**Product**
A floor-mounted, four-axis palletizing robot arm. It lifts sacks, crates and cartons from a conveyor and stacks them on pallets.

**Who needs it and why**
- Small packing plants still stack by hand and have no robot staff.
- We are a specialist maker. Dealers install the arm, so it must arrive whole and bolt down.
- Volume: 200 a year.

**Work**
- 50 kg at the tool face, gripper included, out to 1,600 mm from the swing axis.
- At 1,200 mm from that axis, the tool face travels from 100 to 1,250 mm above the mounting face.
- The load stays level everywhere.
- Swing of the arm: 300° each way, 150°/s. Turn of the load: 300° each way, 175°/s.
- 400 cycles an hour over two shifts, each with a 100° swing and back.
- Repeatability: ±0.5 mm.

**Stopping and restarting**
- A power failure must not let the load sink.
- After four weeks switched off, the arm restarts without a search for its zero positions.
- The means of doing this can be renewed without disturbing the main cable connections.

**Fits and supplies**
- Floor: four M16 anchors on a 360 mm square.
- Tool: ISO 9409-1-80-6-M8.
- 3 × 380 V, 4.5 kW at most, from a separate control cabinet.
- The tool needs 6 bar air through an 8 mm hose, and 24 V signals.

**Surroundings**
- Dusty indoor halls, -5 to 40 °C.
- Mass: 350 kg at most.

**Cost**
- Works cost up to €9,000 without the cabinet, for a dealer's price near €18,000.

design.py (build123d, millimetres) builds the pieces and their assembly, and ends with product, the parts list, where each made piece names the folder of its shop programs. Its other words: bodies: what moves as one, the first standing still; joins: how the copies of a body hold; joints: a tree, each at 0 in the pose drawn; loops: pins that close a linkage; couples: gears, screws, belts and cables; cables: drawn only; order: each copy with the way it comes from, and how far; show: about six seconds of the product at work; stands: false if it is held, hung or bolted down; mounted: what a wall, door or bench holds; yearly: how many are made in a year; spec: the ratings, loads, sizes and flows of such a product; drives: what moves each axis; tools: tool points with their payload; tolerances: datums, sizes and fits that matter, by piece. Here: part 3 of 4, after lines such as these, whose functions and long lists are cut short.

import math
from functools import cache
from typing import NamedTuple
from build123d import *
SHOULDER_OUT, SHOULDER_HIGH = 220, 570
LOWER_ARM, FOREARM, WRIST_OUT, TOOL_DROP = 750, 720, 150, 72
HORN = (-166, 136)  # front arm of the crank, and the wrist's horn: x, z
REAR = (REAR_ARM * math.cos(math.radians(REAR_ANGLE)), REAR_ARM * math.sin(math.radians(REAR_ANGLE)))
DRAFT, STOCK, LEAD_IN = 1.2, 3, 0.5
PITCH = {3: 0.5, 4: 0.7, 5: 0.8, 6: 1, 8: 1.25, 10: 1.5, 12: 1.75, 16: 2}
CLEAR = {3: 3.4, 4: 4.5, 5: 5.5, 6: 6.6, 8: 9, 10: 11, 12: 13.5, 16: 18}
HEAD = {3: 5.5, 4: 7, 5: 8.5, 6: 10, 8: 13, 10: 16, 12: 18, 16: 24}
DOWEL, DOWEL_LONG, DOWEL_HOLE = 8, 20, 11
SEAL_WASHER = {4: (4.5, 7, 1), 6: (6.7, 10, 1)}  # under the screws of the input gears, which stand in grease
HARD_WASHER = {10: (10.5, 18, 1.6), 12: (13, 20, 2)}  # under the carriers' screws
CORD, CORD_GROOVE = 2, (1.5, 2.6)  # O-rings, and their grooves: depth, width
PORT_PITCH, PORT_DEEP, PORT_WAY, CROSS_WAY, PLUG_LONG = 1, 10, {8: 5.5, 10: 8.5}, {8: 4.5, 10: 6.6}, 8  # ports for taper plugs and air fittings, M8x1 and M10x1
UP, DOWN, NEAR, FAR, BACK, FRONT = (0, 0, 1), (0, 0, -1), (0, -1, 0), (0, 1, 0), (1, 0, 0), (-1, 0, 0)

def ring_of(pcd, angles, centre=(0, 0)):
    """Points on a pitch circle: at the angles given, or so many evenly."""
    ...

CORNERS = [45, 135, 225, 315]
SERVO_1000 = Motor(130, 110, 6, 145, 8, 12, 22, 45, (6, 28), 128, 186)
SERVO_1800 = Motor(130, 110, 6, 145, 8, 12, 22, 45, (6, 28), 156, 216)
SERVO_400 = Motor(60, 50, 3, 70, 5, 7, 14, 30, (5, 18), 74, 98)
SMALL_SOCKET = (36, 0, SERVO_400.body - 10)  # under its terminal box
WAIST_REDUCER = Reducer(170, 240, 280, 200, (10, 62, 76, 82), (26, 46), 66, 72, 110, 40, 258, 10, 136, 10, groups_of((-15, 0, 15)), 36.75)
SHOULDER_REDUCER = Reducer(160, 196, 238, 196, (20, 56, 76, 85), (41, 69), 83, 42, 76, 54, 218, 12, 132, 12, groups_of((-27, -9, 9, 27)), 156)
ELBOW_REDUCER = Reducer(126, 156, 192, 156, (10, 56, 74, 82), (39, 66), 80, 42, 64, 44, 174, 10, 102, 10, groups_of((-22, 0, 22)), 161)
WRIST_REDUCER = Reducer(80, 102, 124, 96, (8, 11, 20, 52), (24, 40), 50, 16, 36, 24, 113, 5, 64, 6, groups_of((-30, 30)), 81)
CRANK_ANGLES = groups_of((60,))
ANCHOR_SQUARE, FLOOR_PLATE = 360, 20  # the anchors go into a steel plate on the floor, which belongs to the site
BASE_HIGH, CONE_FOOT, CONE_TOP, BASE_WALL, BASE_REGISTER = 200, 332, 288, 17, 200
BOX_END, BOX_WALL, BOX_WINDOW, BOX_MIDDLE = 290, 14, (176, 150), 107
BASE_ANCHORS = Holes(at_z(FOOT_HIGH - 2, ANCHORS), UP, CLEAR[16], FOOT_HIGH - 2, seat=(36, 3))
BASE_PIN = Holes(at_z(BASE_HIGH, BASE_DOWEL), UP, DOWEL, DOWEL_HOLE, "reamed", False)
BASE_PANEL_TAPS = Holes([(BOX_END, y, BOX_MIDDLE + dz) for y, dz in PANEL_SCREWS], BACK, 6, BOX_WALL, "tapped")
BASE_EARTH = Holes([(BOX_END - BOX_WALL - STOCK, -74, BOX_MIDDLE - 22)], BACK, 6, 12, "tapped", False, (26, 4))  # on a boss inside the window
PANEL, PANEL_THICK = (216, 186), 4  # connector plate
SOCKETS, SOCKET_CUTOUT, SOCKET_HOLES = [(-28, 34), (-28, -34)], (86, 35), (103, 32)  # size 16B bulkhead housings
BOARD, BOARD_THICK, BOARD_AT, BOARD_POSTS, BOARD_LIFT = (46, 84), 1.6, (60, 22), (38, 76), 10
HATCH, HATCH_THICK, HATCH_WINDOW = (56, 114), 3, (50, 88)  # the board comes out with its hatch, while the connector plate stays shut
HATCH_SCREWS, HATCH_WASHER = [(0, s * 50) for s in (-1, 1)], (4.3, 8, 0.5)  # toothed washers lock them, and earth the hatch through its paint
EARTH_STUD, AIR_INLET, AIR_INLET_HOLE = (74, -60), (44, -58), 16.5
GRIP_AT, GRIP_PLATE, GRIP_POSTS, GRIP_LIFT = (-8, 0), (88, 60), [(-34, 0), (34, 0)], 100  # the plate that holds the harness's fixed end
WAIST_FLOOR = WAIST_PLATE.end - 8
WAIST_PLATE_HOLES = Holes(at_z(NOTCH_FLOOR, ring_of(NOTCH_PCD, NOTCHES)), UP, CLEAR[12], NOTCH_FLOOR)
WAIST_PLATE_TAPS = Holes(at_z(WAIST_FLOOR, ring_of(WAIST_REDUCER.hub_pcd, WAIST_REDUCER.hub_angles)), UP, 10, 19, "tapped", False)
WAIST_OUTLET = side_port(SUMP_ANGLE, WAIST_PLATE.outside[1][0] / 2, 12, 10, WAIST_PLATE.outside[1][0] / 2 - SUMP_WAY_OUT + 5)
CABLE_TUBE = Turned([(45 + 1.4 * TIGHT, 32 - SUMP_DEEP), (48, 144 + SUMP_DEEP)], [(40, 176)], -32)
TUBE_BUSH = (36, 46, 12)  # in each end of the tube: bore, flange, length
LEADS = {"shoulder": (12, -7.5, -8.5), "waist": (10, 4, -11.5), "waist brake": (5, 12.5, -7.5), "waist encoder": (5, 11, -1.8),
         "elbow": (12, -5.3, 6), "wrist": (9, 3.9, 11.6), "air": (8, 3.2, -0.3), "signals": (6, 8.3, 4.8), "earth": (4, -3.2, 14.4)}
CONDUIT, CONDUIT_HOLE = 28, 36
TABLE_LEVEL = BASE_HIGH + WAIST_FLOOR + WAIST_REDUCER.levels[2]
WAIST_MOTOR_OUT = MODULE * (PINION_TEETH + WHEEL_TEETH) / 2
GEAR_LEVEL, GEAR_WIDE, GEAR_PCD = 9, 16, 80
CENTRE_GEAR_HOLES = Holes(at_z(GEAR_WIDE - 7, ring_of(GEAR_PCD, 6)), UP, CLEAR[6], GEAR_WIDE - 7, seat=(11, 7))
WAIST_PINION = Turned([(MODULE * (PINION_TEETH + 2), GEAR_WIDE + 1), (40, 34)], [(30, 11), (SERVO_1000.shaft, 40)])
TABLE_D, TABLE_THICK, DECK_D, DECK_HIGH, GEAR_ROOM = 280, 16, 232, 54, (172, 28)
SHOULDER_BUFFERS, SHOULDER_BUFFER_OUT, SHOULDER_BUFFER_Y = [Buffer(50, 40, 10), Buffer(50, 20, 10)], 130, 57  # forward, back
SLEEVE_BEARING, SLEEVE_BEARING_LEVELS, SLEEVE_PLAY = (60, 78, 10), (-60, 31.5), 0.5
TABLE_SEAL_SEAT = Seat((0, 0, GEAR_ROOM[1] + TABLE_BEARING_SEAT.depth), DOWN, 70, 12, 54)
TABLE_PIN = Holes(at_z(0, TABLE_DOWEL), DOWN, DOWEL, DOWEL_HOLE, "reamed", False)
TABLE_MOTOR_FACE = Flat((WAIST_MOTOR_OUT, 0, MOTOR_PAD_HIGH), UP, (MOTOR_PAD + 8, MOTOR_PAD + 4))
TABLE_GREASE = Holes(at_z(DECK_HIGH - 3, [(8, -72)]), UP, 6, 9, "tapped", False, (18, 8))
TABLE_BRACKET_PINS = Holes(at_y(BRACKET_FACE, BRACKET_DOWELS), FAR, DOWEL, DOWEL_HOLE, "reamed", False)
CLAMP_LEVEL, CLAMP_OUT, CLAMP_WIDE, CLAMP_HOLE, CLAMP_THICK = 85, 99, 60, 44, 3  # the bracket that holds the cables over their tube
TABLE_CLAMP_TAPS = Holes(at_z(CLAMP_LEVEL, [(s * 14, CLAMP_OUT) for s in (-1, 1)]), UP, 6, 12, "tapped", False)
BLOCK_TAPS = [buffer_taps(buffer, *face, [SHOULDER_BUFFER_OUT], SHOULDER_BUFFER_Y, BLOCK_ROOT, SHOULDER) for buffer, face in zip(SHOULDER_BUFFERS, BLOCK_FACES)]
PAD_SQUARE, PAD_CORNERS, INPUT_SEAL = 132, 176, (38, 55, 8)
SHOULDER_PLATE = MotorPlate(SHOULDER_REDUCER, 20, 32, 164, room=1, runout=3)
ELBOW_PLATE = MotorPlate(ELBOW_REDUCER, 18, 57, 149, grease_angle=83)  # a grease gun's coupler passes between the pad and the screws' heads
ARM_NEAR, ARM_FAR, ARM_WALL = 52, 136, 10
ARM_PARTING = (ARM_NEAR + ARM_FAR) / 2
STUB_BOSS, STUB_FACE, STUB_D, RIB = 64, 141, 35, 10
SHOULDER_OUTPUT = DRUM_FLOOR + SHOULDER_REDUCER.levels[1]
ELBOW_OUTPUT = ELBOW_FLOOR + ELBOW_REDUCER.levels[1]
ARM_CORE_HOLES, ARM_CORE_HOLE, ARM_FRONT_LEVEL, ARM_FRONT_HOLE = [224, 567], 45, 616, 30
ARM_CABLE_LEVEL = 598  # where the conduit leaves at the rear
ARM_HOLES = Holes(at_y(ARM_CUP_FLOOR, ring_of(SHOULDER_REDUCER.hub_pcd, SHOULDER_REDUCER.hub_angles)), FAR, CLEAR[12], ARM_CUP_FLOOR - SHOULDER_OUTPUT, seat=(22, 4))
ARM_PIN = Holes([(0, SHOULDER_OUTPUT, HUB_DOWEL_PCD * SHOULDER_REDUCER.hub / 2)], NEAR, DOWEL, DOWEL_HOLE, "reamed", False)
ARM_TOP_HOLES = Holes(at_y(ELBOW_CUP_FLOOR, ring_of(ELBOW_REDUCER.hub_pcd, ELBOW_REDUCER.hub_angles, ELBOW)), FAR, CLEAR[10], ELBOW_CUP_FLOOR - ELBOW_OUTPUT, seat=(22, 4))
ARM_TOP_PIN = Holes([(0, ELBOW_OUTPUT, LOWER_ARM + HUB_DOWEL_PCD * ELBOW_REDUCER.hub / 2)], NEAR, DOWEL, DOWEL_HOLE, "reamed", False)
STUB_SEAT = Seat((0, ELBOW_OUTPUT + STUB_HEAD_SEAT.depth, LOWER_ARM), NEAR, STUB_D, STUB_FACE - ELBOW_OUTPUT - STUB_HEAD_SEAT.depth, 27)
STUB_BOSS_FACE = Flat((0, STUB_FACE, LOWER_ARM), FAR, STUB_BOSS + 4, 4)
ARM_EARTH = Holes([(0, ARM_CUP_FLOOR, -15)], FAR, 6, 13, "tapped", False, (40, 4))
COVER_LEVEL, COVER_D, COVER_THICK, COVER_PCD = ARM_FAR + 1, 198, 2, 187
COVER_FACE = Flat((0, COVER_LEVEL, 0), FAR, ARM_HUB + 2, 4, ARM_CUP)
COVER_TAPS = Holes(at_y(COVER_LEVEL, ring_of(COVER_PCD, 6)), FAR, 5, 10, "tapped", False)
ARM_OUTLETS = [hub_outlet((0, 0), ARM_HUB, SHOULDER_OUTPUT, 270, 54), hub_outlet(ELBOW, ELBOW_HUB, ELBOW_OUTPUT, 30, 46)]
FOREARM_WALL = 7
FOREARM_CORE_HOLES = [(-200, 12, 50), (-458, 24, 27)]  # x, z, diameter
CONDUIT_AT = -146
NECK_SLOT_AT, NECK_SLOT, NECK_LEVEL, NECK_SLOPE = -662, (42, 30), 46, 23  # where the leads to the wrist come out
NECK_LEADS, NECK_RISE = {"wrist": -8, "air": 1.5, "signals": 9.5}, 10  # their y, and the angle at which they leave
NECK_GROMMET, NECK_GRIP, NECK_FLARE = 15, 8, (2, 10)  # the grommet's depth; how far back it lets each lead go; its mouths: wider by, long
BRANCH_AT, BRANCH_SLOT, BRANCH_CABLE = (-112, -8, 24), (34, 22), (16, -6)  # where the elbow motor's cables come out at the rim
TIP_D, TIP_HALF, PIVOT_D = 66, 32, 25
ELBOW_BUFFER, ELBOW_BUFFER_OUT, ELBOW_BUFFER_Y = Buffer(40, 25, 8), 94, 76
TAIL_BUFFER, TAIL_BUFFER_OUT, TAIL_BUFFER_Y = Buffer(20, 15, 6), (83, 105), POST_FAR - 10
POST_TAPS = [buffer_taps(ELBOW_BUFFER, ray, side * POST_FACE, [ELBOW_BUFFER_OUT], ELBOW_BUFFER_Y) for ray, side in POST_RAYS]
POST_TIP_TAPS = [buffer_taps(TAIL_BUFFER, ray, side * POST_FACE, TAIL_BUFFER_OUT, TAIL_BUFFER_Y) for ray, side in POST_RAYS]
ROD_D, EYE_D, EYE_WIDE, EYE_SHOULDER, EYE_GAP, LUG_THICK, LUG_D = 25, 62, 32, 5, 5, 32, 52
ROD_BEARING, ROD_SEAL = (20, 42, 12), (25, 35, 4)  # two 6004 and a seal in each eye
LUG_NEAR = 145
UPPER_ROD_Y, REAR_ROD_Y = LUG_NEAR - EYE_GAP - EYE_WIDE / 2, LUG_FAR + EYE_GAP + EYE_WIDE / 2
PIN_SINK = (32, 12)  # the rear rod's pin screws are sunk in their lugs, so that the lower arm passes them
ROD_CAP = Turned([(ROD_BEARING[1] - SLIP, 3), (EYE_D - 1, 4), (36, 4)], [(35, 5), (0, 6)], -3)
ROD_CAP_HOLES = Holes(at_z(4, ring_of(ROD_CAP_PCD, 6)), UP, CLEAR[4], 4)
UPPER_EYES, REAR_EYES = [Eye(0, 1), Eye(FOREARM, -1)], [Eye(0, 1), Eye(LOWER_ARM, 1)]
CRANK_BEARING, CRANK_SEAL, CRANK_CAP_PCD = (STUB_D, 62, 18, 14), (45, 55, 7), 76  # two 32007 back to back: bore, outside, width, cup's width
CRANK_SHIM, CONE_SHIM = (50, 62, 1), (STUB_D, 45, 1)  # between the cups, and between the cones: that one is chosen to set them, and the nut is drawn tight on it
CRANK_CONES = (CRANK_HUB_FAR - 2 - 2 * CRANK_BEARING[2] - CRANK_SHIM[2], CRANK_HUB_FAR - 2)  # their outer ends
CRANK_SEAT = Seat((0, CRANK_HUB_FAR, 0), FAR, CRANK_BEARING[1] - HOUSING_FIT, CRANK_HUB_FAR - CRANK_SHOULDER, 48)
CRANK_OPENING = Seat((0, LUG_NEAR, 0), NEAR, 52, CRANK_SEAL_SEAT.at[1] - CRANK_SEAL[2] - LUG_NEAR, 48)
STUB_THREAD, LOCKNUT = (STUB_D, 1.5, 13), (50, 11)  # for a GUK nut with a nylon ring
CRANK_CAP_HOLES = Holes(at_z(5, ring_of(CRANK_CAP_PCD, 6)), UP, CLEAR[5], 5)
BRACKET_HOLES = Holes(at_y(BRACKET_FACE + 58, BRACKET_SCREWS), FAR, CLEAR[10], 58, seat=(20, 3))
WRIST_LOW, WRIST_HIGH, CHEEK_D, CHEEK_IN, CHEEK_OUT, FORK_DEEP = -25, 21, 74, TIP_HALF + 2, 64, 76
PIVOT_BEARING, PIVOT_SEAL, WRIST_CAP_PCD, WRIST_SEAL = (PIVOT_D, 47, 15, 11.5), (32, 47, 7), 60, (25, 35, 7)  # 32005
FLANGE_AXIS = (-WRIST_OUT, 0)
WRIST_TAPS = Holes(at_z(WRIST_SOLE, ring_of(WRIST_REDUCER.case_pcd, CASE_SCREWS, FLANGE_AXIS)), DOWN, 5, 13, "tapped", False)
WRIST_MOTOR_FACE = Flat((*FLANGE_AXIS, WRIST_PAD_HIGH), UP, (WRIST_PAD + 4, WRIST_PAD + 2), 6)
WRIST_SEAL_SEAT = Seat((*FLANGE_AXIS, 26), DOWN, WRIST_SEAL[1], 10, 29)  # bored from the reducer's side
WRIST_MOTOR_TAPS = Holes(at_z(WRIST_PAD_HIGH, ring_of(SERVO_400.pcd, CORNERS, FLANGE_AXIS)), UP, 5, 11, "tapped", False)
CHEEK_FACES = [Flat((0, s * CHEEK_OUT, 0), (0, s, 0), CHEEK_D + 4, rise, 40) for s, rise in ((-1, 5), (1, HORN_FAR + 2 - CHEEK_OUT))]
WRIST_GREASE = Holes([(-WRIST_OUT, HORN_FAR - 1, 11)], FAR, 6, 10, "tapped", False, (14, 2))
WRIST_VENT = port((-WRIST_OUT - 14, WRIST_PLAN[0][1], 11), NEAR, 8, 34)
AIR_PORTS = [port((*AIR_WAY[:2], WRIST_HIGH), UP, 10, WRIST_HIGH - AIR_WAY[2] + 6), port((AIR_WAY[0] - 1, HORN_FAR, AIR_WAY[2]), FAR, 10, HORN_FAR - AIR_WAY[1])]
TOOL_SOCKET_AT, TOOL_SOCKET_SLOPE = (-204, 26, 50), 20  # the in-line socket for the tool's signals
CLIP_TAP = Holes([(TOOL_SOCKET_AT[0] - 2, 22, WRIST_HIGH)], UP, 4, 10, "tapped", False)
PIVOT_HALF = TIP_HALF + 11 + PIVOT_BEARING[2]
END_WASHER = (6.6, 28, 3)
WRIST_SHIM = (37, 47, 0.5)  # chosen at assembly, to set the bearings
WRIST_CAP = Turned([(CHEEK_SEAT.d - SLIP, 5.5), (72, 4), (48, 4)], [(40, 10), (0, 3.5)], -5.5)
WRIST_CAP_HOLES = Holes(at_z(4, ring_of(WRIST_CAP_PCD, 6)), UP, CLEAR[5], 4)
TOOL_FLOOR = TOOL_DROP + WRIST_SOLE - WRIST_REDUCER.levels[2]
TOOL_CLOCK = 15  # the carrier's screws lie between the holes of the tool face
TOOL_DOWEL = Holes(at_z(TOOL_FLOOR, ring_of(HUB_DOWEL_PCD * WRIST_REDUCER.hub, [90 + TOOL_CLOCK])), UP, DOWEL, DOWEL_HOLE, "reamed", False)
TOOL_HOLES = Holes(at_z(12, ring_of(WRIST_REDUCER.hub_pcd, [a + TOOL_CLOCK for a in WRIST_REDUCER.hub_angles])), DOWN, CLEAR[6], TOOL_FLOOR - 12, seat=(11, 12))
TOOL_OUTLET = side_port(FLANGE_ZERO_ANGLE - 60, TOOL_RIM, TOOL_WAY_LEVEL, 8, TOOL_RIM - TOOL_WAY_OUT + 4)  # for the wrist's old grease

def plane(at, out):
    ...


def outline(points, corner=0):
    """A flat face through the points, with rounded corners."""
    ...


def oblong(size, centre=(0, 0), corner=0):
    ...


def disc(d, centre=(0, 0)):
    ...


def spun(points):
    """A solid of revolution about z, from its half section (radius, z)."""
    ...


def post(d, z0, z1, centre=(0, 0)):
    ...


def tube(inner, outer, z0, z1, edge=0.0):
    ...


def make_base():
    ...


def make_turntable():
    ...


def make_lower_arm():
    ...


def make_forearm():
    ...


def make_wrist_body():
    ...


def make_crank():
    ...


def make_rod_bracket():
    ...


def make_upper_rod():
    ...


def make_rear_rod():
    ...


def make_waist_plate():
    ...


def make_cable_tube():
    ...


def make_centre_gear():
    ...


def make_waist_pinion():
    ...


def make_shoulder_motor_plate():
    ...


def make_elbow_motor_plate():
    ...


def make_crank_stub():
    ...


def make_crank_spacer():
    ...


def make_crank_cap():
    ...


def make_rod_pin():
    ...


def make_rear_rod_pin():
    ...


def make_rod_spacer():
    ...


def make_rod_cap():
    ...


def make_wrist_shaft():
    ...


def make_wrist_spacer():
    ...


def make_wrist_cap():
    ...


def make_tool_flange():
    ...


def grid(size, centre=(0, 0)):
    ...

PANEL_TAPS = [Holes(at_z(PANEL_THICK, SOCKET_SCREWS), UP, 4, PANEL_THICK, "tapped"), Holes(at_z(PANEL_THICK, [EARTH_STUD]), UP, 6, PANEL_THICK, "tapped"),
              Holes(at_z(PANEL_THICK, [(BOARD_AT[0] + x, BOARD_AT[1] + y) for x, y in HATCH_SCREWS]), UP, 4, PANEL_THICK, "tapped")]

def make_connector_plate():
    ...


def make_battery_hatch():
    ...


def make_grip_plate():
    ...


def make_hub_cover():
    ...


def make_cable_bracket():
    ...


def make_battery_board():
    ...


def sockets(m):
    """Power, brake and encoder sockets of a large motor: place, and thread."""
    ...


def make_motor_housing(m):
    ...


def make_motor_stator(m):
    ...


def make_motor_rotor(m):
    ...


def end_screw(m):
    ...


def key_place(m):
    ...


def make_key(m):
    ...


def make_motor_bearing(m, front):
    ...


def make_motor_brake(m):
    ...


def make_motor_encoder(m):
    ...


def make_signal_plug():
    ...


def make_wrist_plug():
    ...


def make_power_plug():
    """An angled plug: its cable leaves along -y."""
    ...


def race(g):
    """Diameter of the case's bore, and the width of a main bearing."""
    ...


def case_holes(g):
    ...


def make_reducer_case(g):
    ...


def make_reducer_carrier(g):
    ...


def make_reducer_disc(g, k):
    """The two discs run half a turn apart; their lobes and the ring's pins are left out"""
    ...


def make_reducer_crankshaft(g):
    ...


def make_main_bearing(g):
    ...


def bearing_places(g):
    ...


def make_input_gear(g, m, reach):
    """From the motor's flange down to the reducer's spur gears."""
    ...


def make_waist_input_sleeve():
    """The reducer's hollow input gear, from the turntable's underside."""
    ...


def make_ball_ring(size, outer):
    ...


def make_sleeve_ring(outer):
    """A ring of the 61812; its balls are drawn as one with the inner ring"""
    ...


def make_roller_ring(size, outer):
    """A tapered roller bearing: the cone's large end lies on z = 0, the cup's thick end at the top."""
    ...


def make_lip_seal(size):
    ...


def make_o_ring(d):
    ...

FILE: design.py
def hexagon(across, z0, z1):
    return Solid.extrude(Pos(0, 0, z0) * outline(ring_of(across / math.cos(math.pi / 6), 6)), (0, 0, z1 - z0))


@cache
def make_screw(d, length):
    """ISO 4762."""
    r, R = d / 2, HEAD[d] / 2
    return spun([(0, -length), (r - 0.5, -length), (r, 0.5 - length), (r, 0), (R, 0), (R, 0.9 * d), (R - 0.09 * d, d), (0, d)]) - hexagon(round(0.83 * d), 0.45 * d, d)


@cache
def make_taper_plug(d):
    """DIN 906; its taper is left out"""
    return spun([(0, -PLUG_LONG), (d / 2 - 0.6, -PLUG_LONG), (d / 2, 0.6 - PLUG_LONG), (d / 2, 0), (0, 0)]) - hexagon(d / 2, -4, 0)


@cache
def make_washer(inner, outer, thick):
    return tube(inner, outer, 0, thick)


@cache
def make_dowel():
    r, z = DOWEL / 2, DOWEL_LONG
    return spun([(0, 0), (r - 0.8, 0), (r, 0.8), (r, z - 0.8), (r - 0.8, z), (0, z)])


@cache
def make_clocking_pin():
    """A dowel whose upper half is relieved along x, so that it clocks a spigot without fighting it."""
    relief = disc(2 * DOWEL) - outline([(3, 0), (0, 5.4), (-3, 0), (0, -5.4)])
    r, z = DOWEL / 2, DOWEL_LONG
    pin = spun([(0, 0), (r - 0.8, 0), (r + 0.008, 0.8), (r + 0.008, z / 2 - 0.6), (r - 0.01, z / 2 - 0.5), (r - 0.01, z - 0.8), (r - 0.8, z), (0, z)])
    return pin - Solid.extrude(Pos(0, 0, z / 2 - 0.5) * relief, (0, 0, z))


@cache
def make_nut():
    """ISO 4032 M6."""
    return hexagon(10, 0, 5.2) - post(6, 0, 5.2)


@cache
def make_lug():
    """A ring terminal; its wire leaves along -x."""
    tongue = Solid.extrude(oblong((12, 3), (-10, 0)), (0, 0, 1))
    return tube(6.4, 11, 0, 1).fuse(tongue, plane((-18, 0, 3), BACK).location * tube(4, 5.4, 0, 10)).solid()


@cache
def make_air_inlet():
    """A bulkhead push-in union for a hose of 8, from the plate's outer face."""
    body = spun([(2.5, -12), (4, -12), (4, -28), (7, -28), (8, -27), (8, 0), (8, 5), (7, 6), (7, 12), (4, 12), (4, -4), (2.5, -4)])
    return body + (hexagon(19, 0, 5) - post(8, 0, 5))


@cache
def make_air_nut():
    return hexagon(19, 0, 4) - post(16, 0, 4)


@cache
def make_air_fitting(angled):
    """A push-in fitting for a hose of 8, from its port's mouth; the angled one takes the hose along +x."""
    with BuildPart() as fitting:
        add([post(10, 2 - PORT_DEEP, 1), hexagon(14, 1, 6), post(13, 6, 21)])
        if angled:
            add(plane((0, 0, 14), BACK).location * post(13.5, 0, 22))
        add(post(5, -PORT_DEEP, 14), mode=Mode.SUBTRACT)
        add(plane((0, 0, 14), BACK).location * (post(5, 0, 7) + post(8, 7, 22)) if angled else post(8, 6, 21), mode=Mode.SUBTRACT)
    return fitting.part


@cache
def make_tool_socket():
    """An in-line socket M12, from the end at which its lead enters."""
    return spun([(3.1, 0), (5, 0), (6, 6), (7.5, 7), (7.5, 28), (6.5, 29), (6.5, 31), (7.5, 32), (7.5, 44), (6, 44), (6, 36), (0, 36), (0, 10), (3.1, 10)])


def tool_socket_place():
    return plane(TOOL_SOCKET_AT, tuple(Vector(NEAR).rotate(Axis.X, TOOL_SOCKET_SLOPE))).location


@cache
def make_socket_clip():
    """A spring clip on a foot, in the wrist's frame; it is drawn shut"""
    (x, y, z), ring = CLIP_TAP.at[0], tool_socket_place() * Pos(0, 0, 16)
    with BuildPart() as clip:
        add(ring * post(17, -5, 5))
        extrude(Pos(0, 0, z) * oblong((10, 17), (x, y - 3.5)) - Pos(0, 0, z) * disc(CLEAR[4], (x, y)), 1, dir=UP)
        extrude(Pos(0, 0, z) * oblong((10, 1), (x, y - 11.5)), ring.position.Z - z - 4, dir=UP)
        add(ring * post(14.96, -9, 9), mode=Mode.SUBTRACT)
    return clip.part


@cache
def make_tube_bush():
    (bore_d, flange, long), r = TUBE_BUSH, CABLE_TUBE.inside[0][0] / 2 + 0.3
    section = outline([(bore_d / 2, -long), (r - LEAD_IN, -long), (r, 1 - long), (r, 0), (flange / 2, 0), (flange / 2, 3), (bore_d / 2, 3)])
    return Solid.revolve(Plane.XZ.location * section.fillet_2d(2.5, [v for v in section.vertices() if v.Y > 2 and v.X < r]), 360, Axis.Z)


def neck_place(y):
    """Where a lead passes the forearm's neck; z runs along it, toward the wrist."""
    return plane((NECK_SLOT_AT, y, NECK_LEVEL - 4), tuple(Vector(FRONT).rotate(Axis.Y, NECK_RISE))).location


@cache
def make_neck_grommet():
    """A slit rubber insert that grips each lead behind a flared mouth, in the forearm's frame."""
    wider, long = NECK_FLARE
    way = lambda r: spun([(0, -40), (r, -40), (r, -NECK_GRIP), (r + wider, long - NECK_GRIP), (r + wider, 40), (0, 40)])
    with BuildPart() as grommet:
        extrude(oblong((NECK_SLOT[0] + 0.8, NECK_SLOT[1] + 0.8), (NECK_SLOT_AT, 0), 9.4), 2 * NECK_LEVEL, dir=UP)
        add(Pos(NECK_SLOT_AT, 0, NECK_LEVEL) * Rot(0, -NECK_SLOPE, 0) * post(100, -NECK_GROMMET, 1), mode=Mode.INTERSECT)
        add([neck_place(y) * way(LEADS[name][0] / 2) for name, y in NECK_LEADS.items()], mode=Mode.SUBTRACT)
    return grommet.part


@cache
def make_cable_clamp():
    """A slit rubber insert that grips each lead."""
    r = CLAMP_HOLE / 2
    insert = spun([(0, -9), (r - 0.5, -9), (r + 0.6, -7), (r + 0.6, 0), (r + 4, 0), (r + 3, 4), (0, 4)])
    return insert - [post(d, -9, 4, (x, y)) for d, x, y in LEADS.values()]


@cache
def make_nipple():
    return spun([(0, -5), (3, -5), (3, 3), (2, 4), (2, 6), (3.2, 7.5), (3.2, 8.5), (2, 10), (0, 10)]) + hexagon(7, 0, 3)


@cache
def make_locknut():
    (d, wide), r = LOCKNUT, STUB_D / 2
    with BuildPart() as nut:
        add(spun([(r, 0), (22, 0), (d / 2, 1.5), (d / 2, 8), (22.5, 8), (22.5, wide - 1), (21.5, wide), (r, wide)]))
        with PolarLocations(d / 2, 4):
            Box(4, 5, 20, mode=Mode.SUBTRACT)
    return nut.part


@cache
def make_buffer(b):
    r, stud = b.d / 2, b.stud / 2
    return spun([(0, -b.stud_long), (stud - LEAD_IN, -b.stud_long), (stud, LEAD_IN - b.stud_long), (stud, 0), (r, 0), (r, b.high - 2), (r - 2, b.high), (0, b.high)])


@cache
def make_shim(size):
    return tube(size[0], size[1] - 0.1, 0, size[2])


@cache
def make_branch_grommet():
    with BuildPart() as grommet:
        with BuildSketch():
            SlotOverall(BRANCH_SLOT[0] + 0.8, BRANCH_SLOT[1] + 0.8)
            with Locations((BRANCH_CABLE[1], 0)):
                Circle(BRANCH_CABLE[0] / 2, mode=Mode.SUBTRACT)
        extrude(amount=8)
    return grommet.part


@cache
def make_plug(hole, wall, cable=0):
    """A rubber blanking plug; with cable, a grommet that grips it."""
    r, c = hole / 2, cable / 2
    inside = [(c, -wall), (c, 2)] if cable else [(r - 3, -wall), (r - 3, -1), (0, -1), (0, 2)]
    return spun([(r + 1.5, 2), (r + 2.5, 0), (r + 0.3, 0), (r + 0.3, 1 - wall), (r - 0.5, -wall), *inside])


@cache
def make_harness_socket():
    """A size 16B bulkhead housing with its insert and locking lever."""
    with BuildPart() as socket:
        with BuildSketch():
            RectangleRounded(113, 43, 4)
            with Locations(*grid(SOCKET_HOLES)):
                Circle(CLEAR[4] / 2, mode=Mode.SUBTRACT)
        extrude(amount=4)
        extrude(oblong((93, 43), corner=4), 28, dir=UP)
        extrude(Pos(0, 0, 16) * oblong((84, 34), corner=2), 12, dir=UP, mode=Mode.SUBTRACT)
        extrude(oblong((78, 32), corner=2), 14, dir=DOWN)
        with Locations(Pos(0, 0, 16)):
            with GridLocations(8.5, 7, 8, 4):
                Cylinder(1.25, 9, align=(Align.CENTER, Align.CENTER, Align.MIN))
        with Locations((0, 23, 20), (0, -23, 20)):
            Box(70, 4, 10)
    return socket.part


@cache
def make_standoff():
    return hexagon(5.5, 0, BOARD_LIFT) + post(3, -HATCH_THICK, 0) - post(3, BOARD_LIFT - 7, BOARD_LIFT)


@cache
def make_grip_post():
    return hexagon(10, 0, GRIP_LIFT) - post(6, 0, 12) - post(6, GRIP_LIFT - 12, GRIP_LIFT)


# ================================================================ Places
def on(at, out):
    return plane(at, out).location


def heads(frame, holes, lift=0):
    """The places of the screws or pins in a pattern, lift above its face."""
    return [frame * on(p, holes.out) * Pos(0, 0, lift) for p in holes.at]


BASE_AT = Pos(0, 0, FLOOR_PLATE)
PLATE_AT, TABLE_AT = BASE_AT * Pos(0, 0, BASE_HIGH), BASE_AT * Pos(0, 0, TABLE_LEVEL)
ARM_AT = BASE_AT * Pos(-SHOULDER_OUT, 0, SHOULDER_HIGH)
ELBOW_AT = ARM_AT * Pos(0, 0, LOWER_ARM)
WRIST_AT = ELBOW_AT * Pos(-FOREARM, 0, 0)
TOOL_AT = WRIST_AT * Pos(*FLANGE_AXIS, -TOOL_DROP)
PANEL_AT = BASE_AT * on((BOX_END, 0, BOX_MIDDLE), BACK)
HATCH_AT = PANEL_AT * Pos(*BOARD_AT, PANEL_THICK)
BOARD_PLACE = HATCH_AT * Pos(0, 0, -BOARD_LIFT) * Rot(0, 180, 0)
GRIP_PLACE = PANEL_AT * Pos(*GRIP_AT, -GRIP_LIFT) * Rot(0, 180, 0)
AIR_INLET_AT = PANEL_AT * Pos(*AIR_INLET, PANEL_THICK)
EARTH_POINTS = [PANEL_AT * on((*EARTH_STUD, 0), DOWN) * Rot(0, 0, 90), *heads(ARM_AT, ARM_EARTH), heads(BASE_AT, BASE_EARTH)[0] * Rot(0, 0, 155)]
EARTH_LUGS = [*[p * Pos(0, 0, 0.7) for p in EARTH_POINTS], EARTH_POINTS[0] * Pos(0, 0, 1.7) * Rot(0, 0, -55)]
CLAMP_AT = TABLE_AT * Pos(0, 0, CLAMP_LEVEL)
UPPER_ROD_AT = WRIST_AT * Pos(HORN[0], UPPER_ROD_Y, HORN[1])
REAR_ROD_AT = ARM_AT * Pos(REAR[0], REAR_ROD_Y, REAR[1]) * Rot(0, -90, 0)
EYES = [rod_at * on(eye.seat.at, eye.seat.out) for rod_at, eyes in ((UPPER_ROD_AT, UPPER_EYES), (REAR_ROD_AT, REAR_EYES)) for eye in eyes]  # on each cap's face
EYE_FLOOR = EYE_SHOULDER - EYE_WIDE
CHEEKS = [WRIST_AT * on(face.at, face.out) for face in CHEEK_FACES]
STUB_AT = ARM_AT * on(STUB_SEAT.at, FAR)
CRANK_CAP_AT = ELBOW_AT * on(CRANK_SEAT.at, FAR)
CRANK_BEARINGS = [ELBOW_AT * on((0, y, 0), out) for y, out in zip(CRANK_CONES, (FAR, NEAR))]
PIVOT_BEARINGS = [cheek * Pos(0, 0, WRIST_CAP.start - WRIST_SHIM[2] - PIVOT_BEARING[2]) for cheek in CHEEKS]
PIN_ENDS = [eye * on((0, 0, sunk - EYE_WIDE - EYE_GAP - LUG_THICK), DOWN) for eye, sunk in zip(EYES, (0, 0, PIN_SINK[1], PIN_SINK[1]))]
PIVOT_END = WRIST_AT * on((0, PIVOT_HALF, 0), FAR)
AIR_FITTINGS = [heads(WRIST_AT, thread)[0] for thread, _ in AIR_PORTS]
AIR_ELBOW_AT = AIR_FITTINGS[0] * Rot(0, 0, -90)  # swivelled toward the near side, where the hose's slack lies
BRANCH_GROMMET_AT = ELBOW_AT * on(BRANCH_AT, NEAR) * Pos(0, 0, 20)
COVER_AT = ARM_AT * on(COVER_FACE.at, FAR)

J1 = PLATE_AT * Pos(0, 0, WAIST_FLOOR)
J2 = ARM_AT * on((0, SHOULDER_OUTPUT, 0), NEAR)
J3 = ELBOW_AT * on((0, ELBOW_OUTPUT, 0), NEAR)
J4 = TOOL_AT * Pos(0, 0, TOOL_FLOOR)
J4_HUB = J4 * Rot(0, 0, TOOL_CLOCK)
PLATE_2, PLATE_3 = J2 * Pos(0, 0, SHOULDER_REDUCER.levels[2]), J3 * Pos(0, 0, ELBOW_REDUCER.levels[2])
M1, M2, M3, M4 = TABLE_AT * Pos(TABLE_MOTOR_FACE.at), PLATE_2 * Pos(0, 0, SHOULDER_PLATE.high), PLATE_3 * Pos(0, 0, ELBOW_PLATE.high), WRIST_AT * Pos(WRIST_MOTOR_FACE.at)
REACH_2, REACH_3, REACH_4 = ((m.position - j.position).length - 1.5 for m, j in ((M2, J2), (M3, J3), (M4, J4)))
LARGE_MOTORS = [(M1, SERVO_1000), (M2, SERVO_1800), (M3, SERVO_1000)]
POWER_PLUGS = [at * on(sockets(m)[0][0], NEAR) * Rot(0, 0, twist) for (at, m), twist in zip(LARGE_MOTORS, (-80, 90, -40))]
SIGNAL_PLUGS = [at * on(place, NEAR) for at, m in LARGE_MOTORS for place, _ in sockets(m)[1:]]
PINION_AT = TABLE_AT * Pos(WAIST_MOTOR_OUT, 0, GEAR_LEVEL)
SLEEVE_BEARINGS = [TABLE_AT * Pos(0, 0, z) for z in SLEEVE_BEARING_LEVELS]
WRIST_PLUG_AT = M4 * on(SMALL_SOCKET, DOWN)
TUBE_SEAL = (CABLE_TUBE.outside[1][0], TABLE_SEAL_SEAT.d, 8)
REDUCERS = {"Waist": WAIST_REDUCER, "Shoulder": SHOULDER_REDUCER, "Elbow": ELBOW_REDUCER, "Wrist": WRIST_REDUCER}
CLOCKED = [(BASE_AT, BASE_PIN, 15), (TABLE_AT, TABLE_PIN, -145), (ARM_AT, ARM_PIN, 90), (ARM_AT, ARM_TOP_PIN, 90), (TOOL_AT, TOOL_DOWEL, 90 + TOOL_CLOCK)]  # angle toward the spigot's axis
ARM_FRONT_HALF, ARM_CABLE_HALF, FOREARM_TOP = 60.5, 59.8, 62.5


def output_seal(g):
    return Pos(0, 0, g.levels[0] + 0.5) * make_lip_seal((g.hub, race(g)[0], 5))


def gear_floor(m, lift=0):
    """The floor of an input gear's counterbore."""
    return on((0, 0, -m.shaft_long - 8 - lift), DOWN)


def cranks(frame, g):
    return [frame * Pos(*p) for p in ring_of(g.cranks, CRANK_ANGLES)]


if __name__ == "__main__":
    screw = make_screw
    assembly = Compound(children=[
        # Base
        BASE_AT * make_base(),  # Base-1
        *[p * make_washer(17, 30, 3) for p in heads(BASE_AT, BASE_ANCHORS)],  # Anchor washer
        *[p * screw(16, 40) for p in heads(BASE_AT, BASE_ANCHORS, 3)],  # Anchor screw
        PANEL_AT * make_connector_plate(),  # Connector plate-1
        *[p * screw(6, 16) for p in heads(BASE_AT, BASE_PANEL_TAPS, PANEL_THICK)],  # Connector plate screw, thread lock
        *[PANEL_AT * Pos(*p, PANEL_THICK) * make_harness_socket() for p in SOCKETS],  # Harness socket
        *[p * screw(4, 8) for p in heads(PANEL_AT, PANEL_TAPS[0], 4)],  # Socket screw
        *[p * make_washer(6.4, 12, 1.6) for p in heads(PANEL_AT, PANEL_TAPS[1])],  # Earth washer
        *[p * screw(6, 16) for p in heads(PANEL_AT, PANEL_TAPS[1], 1.6)],  # Earth screw
        *[p * make_washer(6.4, 11, 0.7) for p in EARTH_POINTS],  # Earth lock washer
        *[p * make_lug() for p in EARTH_LUGS],  # Earth lug
        EARTH_POINTS[0] * Pos(0, 0, 2.7) * make_nut(),  # Earth nut-1
        *[p * Pos(0, 0, 1.7) * screw(6, 12) for p in EARTH_POINTS[1:]],  # Bonding screw
        AIR_INLET_AT * make_air_inlet(),  # Air inlet-1
        AIR_INLET_AT * on((0, 0, -PANEL_THICK), DOWN) * make_air_nut(),  # Air inlet nut-1
        *[GRIP_PLACE * Pos(*p, -GRIP_LIFT) * make_grip_post() for p in GRIP_POSTS],  # Grip post
        GRIP_PLACE * make_grip_plate(),  # Grip plate-1
        *[GRIP_PLACE * on((*p, z), out) * screw(6, 12) for z, out in ((CLAMP_THICK, UP), (-GRIP_LIFT - PANEL_THICK, DOWN)) for p in GRIP_POSTS],  # Grip screw, thread lock
        HATCH_AT * make_battery_hatch(),  # Battery hatch-1
        *[p * make_washer(*HATCH_WASHER) for p in heads(PANEL_AT, PANEL_TAPS[2], HATCH_THICK)],  # Hatch lock washer
        *[p * screw(4, 8) for p in heads(PANEL_AT, PANEL_TAPS[2], HATCH_THICK + HATCH_WASHER[2])],  # Hatch screw
        *[BOARD_PLACE * Pos(*p, -BOARD_LIFT) * make_standoff() for p in grid(BOARD_POSTS)],  # Board standoff
        BOARD_PLACE * make_battery_board(),  # Battery board-1
        *[BOARD_PLACE * Pos(*p, BOARD_THICK) * screw(3, 6) for p in grid(BOARD_POSTS)],  # Board screw, thread lock
        # Waist
        PLATE_AT * make_waist_plate(),  # Waist plate-1
        *[p * screw(12, 35) for p in heads(PLATE_AT, WAIST_PLATE_HOLES)],  # Waist plate screw
        J1 * make_cable_tube(),  # Cable tube-1
        *[J1 * on((0, 0, z), out) * make_tube_bush() for z, out in ((CABLE_TUBE.start, DOWN), (CABLE_TUBE.end, UP))],  # Tube bush
        J1 * make_reducer_case(WAIST_REDUCER),  # Waist reducer case-1
        J1 * make_reducer_carrier(WAIST_REDUCER),  # Waist reducer carrier-1
        J1 * make_reducer_disc(WAIST_REDUCER, 0),  # Waist reducer first disc-1
        J1 * make_reducer_disc(WAIST_REDUCER, 1),  # Waist reducer second disc-1
        *[p * make_reducer_crankshaft(WAIST_REDUCER) for p in cranks(J1, WAIST_REDUCER)],  # Waist reducer crankshaft
        *[J1 * p * make_main_bearing(WAIST_REDUCER) for p in bearing_places(WAIST_REDUCER)],  # Waist reducer main bearing
        J1 * output_seal(WAIST_REDUCER),  # Waist reducer seal-1
        TABLE_AT * make_waist_input_sleeve(),  # Waist input gear-1
        J1 * Pos(0, 0, 3.5) * make_o_ring(WAIST_REDUCER.hub),  # Waist carrier O-ring-1
        J1 * Pos(0, 0, WAIST_REDUCER.levels[3] - 3) * make_o_ring(WAIST_REDUCER.pilot),  # Waist case O-ring-1
        *[p * screw(10, 70) for p in heads(PLATE_AT, WAIST_PLATE_TAPS, WAIST_REDUCER.length - 12)],  # Waist carrier screw
        TABLE_AT * Pos(0, 0, GEAR_LEVEL) * make_centre_gear(),  # Centre gear-1
        *[p * screw(6, 20) for p in heads(TABLE_AT * Pos(0, 0, GEAR_LEVEL), CENTRE_GEAR_HOLES)],  # Centre gear screw, thread lock
        SLEEVE_BEARINGS[0] * make_sleeve_ring(False),  # Waist reducer centre bearing inner ring-1
        SLEEVE_BEARINGS[0] * make_sleeve_ring(True),  # Waist reducer centre bearing outer ring-1
        SLEEVE_BEARINGS[1] * make_sleeve_ring(False),  # Centre gear bearing inner ring-1
        SLEEVE_BEARINGS[1] * make_sleeve_ring(True),  # Centre gear bearing outer ring-1
        TABLE_AT * on((0, 0, TABLE_SEAL_SEAT.at[2] + TABLE_SEAL_SEAT.depth), DOWN) * make_lip_seal(TUBE_SEAL),  # Cable tube seal-1
        TABLE_AT * make_turntable(),  # Turntable-1
        *[TABLE_AT * Pos(*p, TABLE_THICK) * screw(10, 30) for p in case_holes(WAIST_REDUCER)],  # Turntable screw
        PINION_AT * make_waist_pinion(),  # Waist pinion-1
        PINION_AT * on((0, 0, WAIST_PINION.inside[0][1]), DOWN) * make_washer(*END_WASHER),  # Pinion washer-1
        PINION_AT * on((0, 0, WAIST_PINION.inside[0][1] - 3), DOWN) * screw(6, 16),  # Pinion screw, thread lock-1
        CLAMP_AT * make_cable_bracket(),  # Cable bracket-1
        *[p * screw(6, 12) for p in heads(TABLE_AT, TABLE_CLAMP_TAPS, CLAMP_THICK)],  # Cable bracket screw, thread lock
        *[p * Pos(0, 0, CLAMP_THICK) * make_cable_clamp() for p in (CLAMP_AT, GRIP_PLACE)],  # Cable clamp
        TABLE_AT * make_rod_bracket(),  # Rod bracket-1
        *[p * screw(10, 80) for p in heads(TABLE_AT, BRACKET_HOLES)],  # Bracket screw
        # Shoulder
        J2 * make_reducer_case(SHOULDER_REDUCER),  # Shoulder reducer case-1
        J2 * make_reducer_carrier(SHOULDER_REDUCER),  # Shoulder reducer carrier-1
        J2 * make_reducer_disc(SHOULDER_REDUCER, 0),  # Shoulder reducer first disc-1
        J2 * make_reducer_disc(SHOULDER_REDUCER, 1),  # Shoulder reducer second disc-1
        *[p * make_reducer_crankshaft(SHOULDER_REDUCER) for p in cranks(J2, SHOULDER_REDUCER)],  # Shoulder reducer crankshaft
        *[J2 * p * make_main_bearing(SHOULDER_REDUCER) for p in bearing_places(SHOULDER_REDUCER)],  # Shoulder reducer main bearing
        J2 * output_seal(SHOULDER_REDUCER),  # Shoulder reducer seal-1
        M2 * make_input_gear(SHOULDER_REDUCER, SERVO_1800, REACH_2),  # Shoulder input gear-1
        J2 * Pos(0, 0, 3.5) * make_o_ring(SHOULDER_REDUCER.hub),  # Shoulder carrier O-ring-1
        J2 * Pos(0, 0, SHOULDER_REDUCER.levels[3] - 3) * make_o_ring(SHOULDER_REDUCER.pilot),  # Shoulder case O-ring-1
        PLATE_2 * make_shoulder_motor_plate(),  # Shoulder motor plate-1
        *[p * screw(12, 60) for p in heads(PLATE_2, SHOULDER_PLATE.holes)],  # Shoulder case screw
        ARM_AT * make_lower_arm(),  # Lower arm-1
        # The carriers' screws are class 12.9, tightened to 128 N m (M12), 73 (M10) and 15 (M6); liquid gasket round each keeps the grease from it
        *[p * make_washer(*HARD_WASHER[12]) for p in heads(ARM_AT, ARM_HOLES)],  # Shoulder carrier washer
        *[p * screw(12, 45) for p in heads(ARM_AT, ARM_HOLES, HARD_WASHER[12][2])],  # Shoulder carrier screw
        COVER_AT * make_hub_cover(),  # Hub cover-1
        *[p * screw(5, 10) for p in heads(ARM_AT, COVER_TAPS, COVER_THICK)],  # Hub cover screw, thread lock
        *[ARM_AT * on((0, y, z), out) * make_plug(ARM_CORE_HOLE, ARM_WALL) for z in ARM_CORE_HOLES for y, out in ((ARM_NEAR, NEAR), (ARM_FAR, FAR))],  # Side plug

        ARM_AT * on((-ARM_FRONT_HALF, ARM_PARTING, ARM_FRONT_LEVEL), FRONT) * make_plug(ARM_FRONT_HOLE, ARM_WALL),  # Front plug-1
        # Elbow
        J3 * make_reducer_case(ELBOW_REDUCER),  # Elbow reducer case-1
        J3 * make_reducer_carrier(ELBOW_REDUCER),  # Elbow reducer carrier-1
        J3 * make_reducer_disc(ELBOW_REDUCER, 0),  # Elbow reducer first disc-1
        J3 * make_reducer_disc(ELBOW_REDUCER, 1),  # Elbow reducer second disc-1
        *[p * make_reducer_crankshaft(ELBOW_REDUCER) for p in cranks(J3, ELBOW_REDUCER)],  # Elbow reducer crankshaft
        *[J3 * p * make_main_bearing(ELBOW_REDUCER) for p in bearing_places(ELBOW_REDUCER)],  # Elbow reducer main bearing
        J3 * output_seal(ELBOW_REDUCER),  # Elbow reducer seal-1
        M3 * make_input_gear(ELBOW_REDUCER, SERVO_1000, REACH_3),  # Elbow input gear-1
        J3 * Pos(0, 0, 3.5) * make_o_ring(ELBOW_REDUCER.hub),  # Elbow carrier O-ring-1
        J3 * Pos(0, 0, ELBOW_REDUCER.levels[3] - 3) * make_o_ring(ELBOW_REDUCER.pilot),  # Elbow case O-ring-1
        PLATE_3 * make_elbow_motor_plate(),  # Elbow motor plate-1
        *[p * screw(10, 55) for p in heads(PLATE_3, ELBOW_PLATE.holes)],  # Elbow case screw
        *[p * make_washer(*HARD_WASHER[10]) for p in heads(ARM_AT, ARM_TOP_HOLES)],  # Elbow carrier washer
        *[p * screw(10, 40) for p in heads(ARM_AT, ARM_TOP_HOLES, HARD_WASHER[10][2])],  # Elbow carrier screw
        ELBOW_AT * make_forearm(),  # Forearm-1
        *[ELBOW_AT * on((FOREARM_CORE_HOLES[1][0], s * 30.5, FOREARM_CORE_HOLES[1][1]), (0, s, 0)) * make_plug(FOREARM_CORE_HOLES[1][2], FOREARM_WALL) for s in (-1, 1)],  # Forearm plug
        *[m * on((0, 0, -10), DOWN) * make_lip_seal(INPUT_SEAL) for m in (M2, M3)],  # Input seal
        *[m * gear_floor(SERVO_1000) * make_washer(*SEAL_WASHER[6]) for m in (M2, M3)],  # Input gear seal washer
        *[m * gear_floor(SERVO_1000, SEAL_WASHER[6][2]) * screw(6, 20) for m in (M2, M3)],  # Input gear screw, thread lock
        heads(TABLE_AT, BLOCK_TAPS[0])[0] * make_buffer(SHOULDER_BUFFERS[0]),  # Forward buffer-1
        heads(TABLE_AT, BLOCK_TAPS[1])[0] * make_buffer(SHOULDER_BUFFERS[1]),  # Backward buffer-1
        *[p * make_buffer(ELBOW_BUFFER) for taps in POST_TAPS for p in heads(ELBOW_AT, taps)],  # Elbow buffer
        *[p * make_buffer(TAIL_BUFFER) for taps in POST_TIP_TAPS for p in heads(ELBOW_AT, taps)],  # Crank buffer
        ELBOW_AT * make_neck_grommet(),  # Neck grommet-1
        BRANCH_GROMMET_AT * make_branch_grommet(),  # Branch grommet-1
        *[p * make_plug(CONDUIT_HOLE, FOREARM_WALL, CONDUIT) for p in (ELBOW_AT * on((CONDUIT_AT, 0, FOREARM_TOP), UP), COVER_AT * Pos(0, 0, COVER_THICK),
                                                                       ARM_AT * on((ARM_CABLE_HALF, ARM_PARTING, ARM_CABLE_LEVEL), BACK))],  # Conduit grommet
        # Motors of waist, shoulder and elbow
        M1 * make_motor_housing(SERVO_1000),  # Waist motor housing-1
        M1 * make_motor_stator(SERVO_1000),  # Waist motor stator-1
        M1 * make_motor_rotor(SERVO_1000),  # Waist motor rotor-1
        M1 * make_motor_bearing(SERVO_1000, True),  # Waist motor front bearing-1
        M1 * make_motor_bearing(SERVO_1000, False),  # Waist motor rear bearing-1
        M1 * make_motor_brake(SERVO_1000),  # Waist motor brake-1
        M1 * make_motor_encoder(SERVO_1000),  # Waist motor encoder-1
        M2 * make_motor_housing(SERVO_1800),  # Shoulder motor housing-1
        M2 * make_motor_stator(SERVO_1800),  # Shoulder motor stator-1
        M2 * make_motor_rotor(SERVO_1800),  # Shoulder motor rotor-1
        M2 * make_motor_bearing(SERVO_1800, True),  # Shoulder motor front bearing-1
        M2 * make_motor_bearing(SERVO_1800, False),  # Shoulder motor rear bearing-1
        M2 * make_motor_brake(SERVO_1800),  # Shoulder motor brake-1
        M2 * make_motor_encoder(SERVO_1800),  # Shoulder motor encoder-1
        M3 * make_motor_housing(SERVO_1000),  # Elbow motor housing-1
        M3 * make_motor_stator(SERVO_1000),  # Elbow motor stator-1
        M3 * make_motor_rotor(SERVO_1000),  # Elbow motor rotor-1
        M3 * make_motor_bearing(SERVO_1000, True),  # Elbow motor front bearing-1
        M3 * make_motor_bearing(SERVO_1000, False),  # Elbow motor rear bearing-1
        M3 * make_motor_brake(SERVO_1000),  # Elbow motor brake-1
        M3 * make_motor_encoder(SERVO_1000),  # Elbow motor encoder-1
        *[at * key_place(m) * make_key(SERVO_1000) for at, m in LARGE_MOTORS],  # Motor key
        *[at * Pos(0, 0, -m.pilot_high / 2) * make_o_ring(m.pilot) for at, m in LARGE_MOTORS],  # Motor O-ring
        *[at * Pos(*p, m.flange) * screw(8, 25) for at, m in LARGE_MOTORS for p in ring_of(m.pcd, CORNERS)],  # Motor screw
        *[p * make_power_plug() for p in POWER_PLUGS],  # Power plug
        *[p * make_signal_plug() for p in SIGNAL_PLUGS],  # Signal plug
        # Crank
        STUB_AT * make_crank_stub(),  # Crank stub-1
        ARM_AT * on(STUB_BOSS_FACE.at, FAR) * make_crank_spacer(),  # Crank spacer-1
        ELBOW_AT * make_crank(),  # Crank-1
        ELBOW_AT * on((0, LUG_NEAR + CRANK_OPENING.depth, 0), FAR) * make_lip_seal(CRANK_SEAL),  # Crank seal-1
        *[p * make_roller_ring(CRANK_BEARING, False) for p in CRANK_BEARINGS],  # Crank bearing cone
        *[p * make_roller_ring(CRANK_BEARING, True) for p in CRANK_BEARINGS],  # Crank bearing cup
        CRANK_BEARINGS[0] * Pos(0, 0, CRANK_BEARING[2]) * make_shim(CRANK_SHIM),  # Crank shim-1
        CRANK_BEARINGS[0] * Pos(0, 0, CRANK_BEARING[2]) * make_shim(CONE_SHIM),  # Cone shim-1
        ELBOW_AT * on((0, CRANK_CONES[1], 0), FAR) * make_locknut(),  # Crank locknut-1
        CRANK_CAP_AT * make_crank_cap(),  # Crank cap-1
        *[p * screw(5, 16) for p in heads(CRANK_CAP_AT, CRANK_CAP_HOLES)],  # Crank cap screw
        # Wrist
        WRIST_AT * make_wrist_body(),  # Wrist body-1
        WRIST_AT * on((0, 0, 0), NEAR) * make_wrist_shaft(),  # Wrist shaft-1
        PIVOT_END * make_washer(*END_WASHER),  # Wrist shaft washer-1
        PIVOT_END * Pos(0, 0, END_WASHER[2]) * screw(6, 16),  # Wrist shaft screw, thread lock-1
        *[p * Pos(0, 0, TIP_HALF - CHEEK_OUT) * make_wrist_spacer() for p in CHEEKS],  # Wrist spacer
        *[p * Pos(0, 0, CHEEK_IN + 1 - CHEEK_OUT) * make_lip_seal(PIVOT_SEAL) for p in CHEEKS],  # Wrist pivot seal
        *[p * make_roller_ring(PIVOT_BEARING, False) for p in PIVOT_BEARINGS],  # Wrist bearing cone
        *[p * make_roller_ring(PIVOT_BEARING, True) for p in PIVOT_BEARINGS],  # Wrist bearing cup
        *[p * Pos(0, 0, PIVOT_BEARING[2]) * make_shim(WRIST_SHIM) for p in PIVOT_BEARINGS],  # Wrist shim
        *[p * make_wrist_cap() for p in CHEEKS],  # Wrist cap
        *[p * screw(5, 16) for cheek in CHEEKS for p in heads(cheek, WRIST_CAP_HOLES)],  # Wrist cap screw
        J4 * make_reducer_case(WRIST_REDUCER),  # Wrist reducer case-1
        J4_HUB * make_reducer_carrier(WRIST_REDUCER),  # Wrist reducer carrier-1
        J4_HUB * make_reducer_disc(WRIST_REDUCER, 0),  # Wrist reducer first disc-1
        J4_HUB * make_reducer_disc(WRIST_REDUCER, 1),  # Wrist reducer second disc-1
        *[p * make_reducer_crankshaft(WRIST_REDUCER) for p in cranks(J4_HUB, WRIST_REDUCER)],  # Wrist reducer crankshaft
        *[J4 * p * make_main_bearing(WRIST_REDUCER) for p in bearing_places(WRIST_REDUCER)],  # Wrist reducer main bearing
        J4 * output_seal(WRIST_REDUCER),  # Wrist reducer seal-1
        M4 * make_input_gear(WRIST_REDUCER, SERVO_400, REACH_4),  # Wrist input gear-1
        J4 * Pos(0, 0, 3.5) * make_o_ring(WRIST_REDUCER.hub),  # Wrist carrier O-ring-1
        J4 * Pos(0, 0, WRIST_REDUCER.levels[3] - 3) * make_o_ring(WRIST_REDUCER.pilot),  # Wrist case O-ring-1
        *[p * screw(5, 20) for p in heads(WRIST_AT, WRIST_TAPS, WRIST_REDUCER.levels[2] - WRIST_REDUCER.levels[1])],  # Wrist case screw
        TOOL_AT * make_tool_flange(),  # Tool flange-1
        *[p * screw(6, 25) for p in heads(TOOL_AT, TOOL_HOLES)],  # Tool flange screw
        WRIST_AT * on(WRIST_SEAL_SEAT.at, DOWN) * Pos(0, 0, -WRIST_SEAL_SEAT.depth) * make_lip_seal(WRIST_SEAL),  # Wrist input seal-1
        M4 * make_motor_housing(SERVO_400),  # Wrist motor housing-1
        M4 * make_motor_stator(SERVO_400),  # Wrist motor stator-1
        M4 * make_motor_rotor(SERVO_400),  # Wrist motor rotor-1
        M4 * make_motor_bearing(SERVO_400, True),  # Wrist motor front bearing-1
        M4 * make_motor_bearing(SERVO_400, False),  # Wrist motor rear bearing-1
        M4 * make_motor_encoder(SERVO_400),  # Wrist motor encoder-1
        WRIST_PLUG_AT * make_wrist_plug(),  # Wrist plug-1
        M4 * key_place(SERVO_400) * make_key(SERVO_400),  # Wrist motor key-1
        M4 * gear_floor(SERVO_400) * make_washer(*SEAL_WASHER[4]),  # Wrist gear seal washer-1
        M4 * gear_floor(SERVO_400, SEAL_WASHER[4][2]) * screw(4, 16),  # Wrist input gear screw, thread lock-1
        *[p * screw(5, 16) for p in heads(WRIST_AT, WRIST_MOTOR_TAPS, SERVO_400.flange)],  # Wrist motor screw
        AIR_ELBOW_AT * make_air_fitting(True),  # Air elbow-1
        AIR_FITTINGS[1] * make_air_fitting(False),  # Air outlet-1
        WRIST_AT * make_socket_clip(),  # Socket clip-1
        heads(WRIST_AT, CLIP_TAP, 1)[0] * screw(4, 10),  # Clip screw, thread lock-1
        WRIST_AT * tool_socket_place() * make_tool_socket(),  # Tool socket-1
        # Rods
        UPPER_ROD_AT * make_upper_rod(),  # Upper rod-1
        REAR_ROD_AT * make_rear_rod(),  # Rear rod-1
        *[eye * Pos(0, 0, EYE_FLOOR + k * ROD_BEARING[2]) * make_ball_ring(ROD_BEARING, False) for eye in EYES for k in (0, 1)],  # Rod bearing inner ring
        *[eye * Pos(0, 0, EYE_FLOOR + k * ROD_BEARING[2]) * make_ball_ring(ROD_BEARING, True) for eye in EYES for k in (0, 1)],  # Rod bearing outer ring
        *[eye * on((0, 0, ROD_SEAL[2] - EYE_WIDE), DOWN) * make_lip_seal(ROD_SEAL) for eye in EYES],  # Rod seal
        *[eye * Pos(0, 0, -EYE_WIDE - EYE_GAP) * make_rod_spacer() for eye in EYES],  # Rod spacer
        *[eye * Pos(0, 0, ROD_CAP.start) * make_rod_pin() for eye in EYES[:2]],  # Rod pin
        *[eye * Pos(0, 0, ROD_CAP.start) * make_rear_rod_pin() for eye in EYES[2:]],  # Rear rod pin
        *[p * make_washer(13, 30, 6) for p in PIN_ENDS],  # Rod pin washer
        *[p * Pos(0, 0, 6) * screw(12, 30) for p in PIN_ENDS],  # Rod pin screw, thread lock
        *[eye * make_rod_cap() for eye in EYES],  # Rod cap
        *[p * screw(4, 12) for eye in EYES for p in heads(eye, ROD_CAP_HOLES)],  # Rod cap screw
        # Dowels and grease points. Each reducer is filled at its motor's side, and flushed out through the plug at its output face
        *[p * make_dowel() for p in heads(TABLE_AT, TABLE_BRACKET_PINS, -DOWEL_LONG / 2)],  # Dowel
        *[p * Rot(0, 0, angle) * make_clocking_pin() for frame, holes, angle in CLOCKED for p in heads(frame, holes, -DOWEL_LONG / 2)],  # Clocking pin
        *[p * make_nipple() for p in [*heads(TABLE_AT, TABLE_GREASE), *heads(PLATE_2, SHOULDER_PLATE.grease), *heads(WRIST_AT, WRIST_GREASE),
                                      *[eye * Pos(0, 0, ROD_CAP.end) for eye in EYES], *heads(PLATE_3, ELBOW_PLATE.grease)]],  # Grease nipple
        *[heads(frame, holes[0], -1)[0] * make_taper_plug(10) for frame, holes in ((PLATE_AT, WAIST_OUTLET), (ARM_AT, ARM_OUTLETS[0]), (ARM_AT, ARM_OUTLETS[1]))],  # Drain plug, thread sealant
        *[heads(frame, holes[0], -1)[0] * make_taper_plug(8) for frame, holes in ((WRIST_AT, WRIST_VENT), (TOOL_AT, TOOL_OUTLET))],  # Wrist drain plug, thread sealant
    ])


# ================================================================ The product
YELLOW, GREY, BLACK, BLACKENED, STEEL = "#d9a21b paint", "#5c5f66 paint", "#151515 paint", "blackened steel", "steel"


def made(name, material, finish):
    return {name: {"folder": name.lower().replace(" ", "_"), "material": material, "finish": finish}}


def bought(name, what, finish=None, material=None, grams=None, threads=None):
    words = {"bought": what, "finish": finish, "material": material, "grams": grams, "threads": threads}
    return {name: {k: v for k, v in words.items() if v}}


def thread(d, start, end, male=False, pitch=None):
    return {"male": male, "d": d, "pitch": pitch or PITCH[d], "from": list(start), "to": list(end)}


def tapped(d, spots, z0, z1):
    return [thread(d, (*p, z0), (*p, z1)) for p in spots]


def motor_pieces(joint, m, what, grams):
    """The parts of one servo motor; grams: of each in turn."""
    end = [thread(end_screw(m), (0, 0, -m.shaft_long), (0, 0, 16 - m.shaft_long))]
    plugs = [thread(d, at, (at[0], at[1] - 12, at[2]), True, 1) for at, d in sockets(m)] if m.frame > 100 else [thread(10, SMALL_SOCKET, (*SMALL_SOCKET[:2], SMALL_SOCKET[2] - 8), True, 1)]
    parts = [("housing", BLACK, "aluminium", plugs), ("stator", "copper", "steel", None), ("rotor", STEEL, "steel", end), ("front bearing", STEEL, "steel", None),
             ("rear bearing", STEEL, "steel", None), ("encoder", "green plastic", "PBT-GF30", None), ("brake", BLACKENED, "steel", None)]
    return {k: v for (part, finish, material, threads), mass in zip(parts, grams) for k, v in bought(f"{joint} motor {part}", what, finish, material, mass, threads).items()}


def reducer_pieces(joint, what, grams, finish):
    """The parts of one reducer, and its two O-rings; grams: of each in turn."""
    g, hollow = REDUCERS[joint], joint == "Waist"
    case = tapped(g.case_screw, case_holes(g), g.levels[2], g.levels[1]) if hollow else None
    carrier = None if hollow else tapped(g.hub_screw, ring_of(g.hub_pcd, g.hub_angles), 0, g.discs[0] - 4)
    gear = tapped(6, ring_of(GEAR_PCD, 6), GEAR_LEVEL, -2) if hollow else None
    parts = [("reducer case", finish, case), ("reducer carrier", STEEL, carrier), ("reducer first disc", STEEL, None), ("reducer second disc", STEEL, None),
             ("reducer crankshaft", STEEL, None), ("reducer main bearing", STEEL, None), ("input gear", STEEL, gear)]
    pieces = {k: v for (part, look, threads), mass in zip(parts, grams) for k, v in bought(f"{joint} {part}", what, look, "steel", mass, threads).items()}
    return pieces | bought(f"{joint} reducer seal", what, "black rubber", "rubber NBR") | o_ring(f"{joint} carrier O-ring", g.hub) | o_ring(f"{joint} case O-ring", g.pilot)


def o_ring(name, d):
    return bought(name, f"ORING {d - 2 * CORD_GROOVE[0]:g}x{CORD}", "black rubber", "rubber NBR")


def lip_seal(name, size):
    return bought(name, "radial shaft seal DIN 3760 {}x{}x{} NBR".format(*size), "black rubber", "rubber NBR")


def seal_washer(place, d):
    return bought(f"{place} seal washer", "bonded seal washer {}x{}x{}, steel with an NBR lip".format(*SEAL_WASHER[d]), "zinc steel", "steel")


def hard_washer(place, d):
    return bought(f"{place} carrier washer", "hardened washer ISO 7092 {}x{}x{}, 300 HV".format(*HARD_WASHER[d]), BLACKENED, "steel")


def buffer(name, b):
    what = f"polyurethane stop buffer {b.d}x{b.high}, 90 Shore A, on a steel plate with a stud M{b.stud}x{b.stud_long}"
    return bought(f"{name} buffer", what, "black rubber", "TPU", threads=[thread(b.stud, (0, 0, 0), (0, 0, -b.stud_long), True)])


def port_thread(d, long):
    return [thread(d, (0, 0, 0), (0, 0, -long), True, PORT_PITCH)]


WAIST_UNIT = "hollow two-stage cycloidal reducer, flange 280, 36.75:1, 980 N m"
SCREWS = {"Anchor screw": (16, 40), "Connector plate screw, thread lock": (6, 16), "Socket screw": (4, 8), "Bonding screw": (6, 12), "Earth screw": (6, 16), "Cable bracket screw, thread lock": (6, 12), "Board screw, thread lock": (3, 6), "Waist plate screw": (12, 35),
          "Waist carrier screw": (10, 70), "Centre gear screw, thread lock": (6, 20), "Turntable screw": (10, 30), "Pinion screw, thread lock": (6, 16), "Bracket screw": (10, 80), "Shoulder case screw": (12, 60),
          "Shoulder carrier screw": (12, 45), "Hub cover screw, thread lock": (5, 10), "Elbow case screw": (10, 55), "Elbow carrier screw": (10, 40), "Input gear screw, thread lock": (6, 20),
          "Motor screw": (8, 25), "Crank cap screw": (5, 16), "Wrist cap screw": (5, 16), "Wrist case screw": (5, 20), "Tool flange screw": (6, 25), "Wrist input gear screw, thread lock": (4, 16),
          "Wrist motor screw": (5, 16), "Rod pin screw, thread lock": (12, 30), "Rod cap screw": (4, 12),
          "Grip screw, thread lock": (6, 12), "Hatch screw": (4, 8), "Wrist shaft screw, thread lock": (6, 16), "Clip screw, thread lock": (4, 10)}
BRAKED = "400 V, 3000 rpm at most, with shaft seal, thermal protector, 24 V brake {} N m and 17-bit multi-turn absolute encoder"
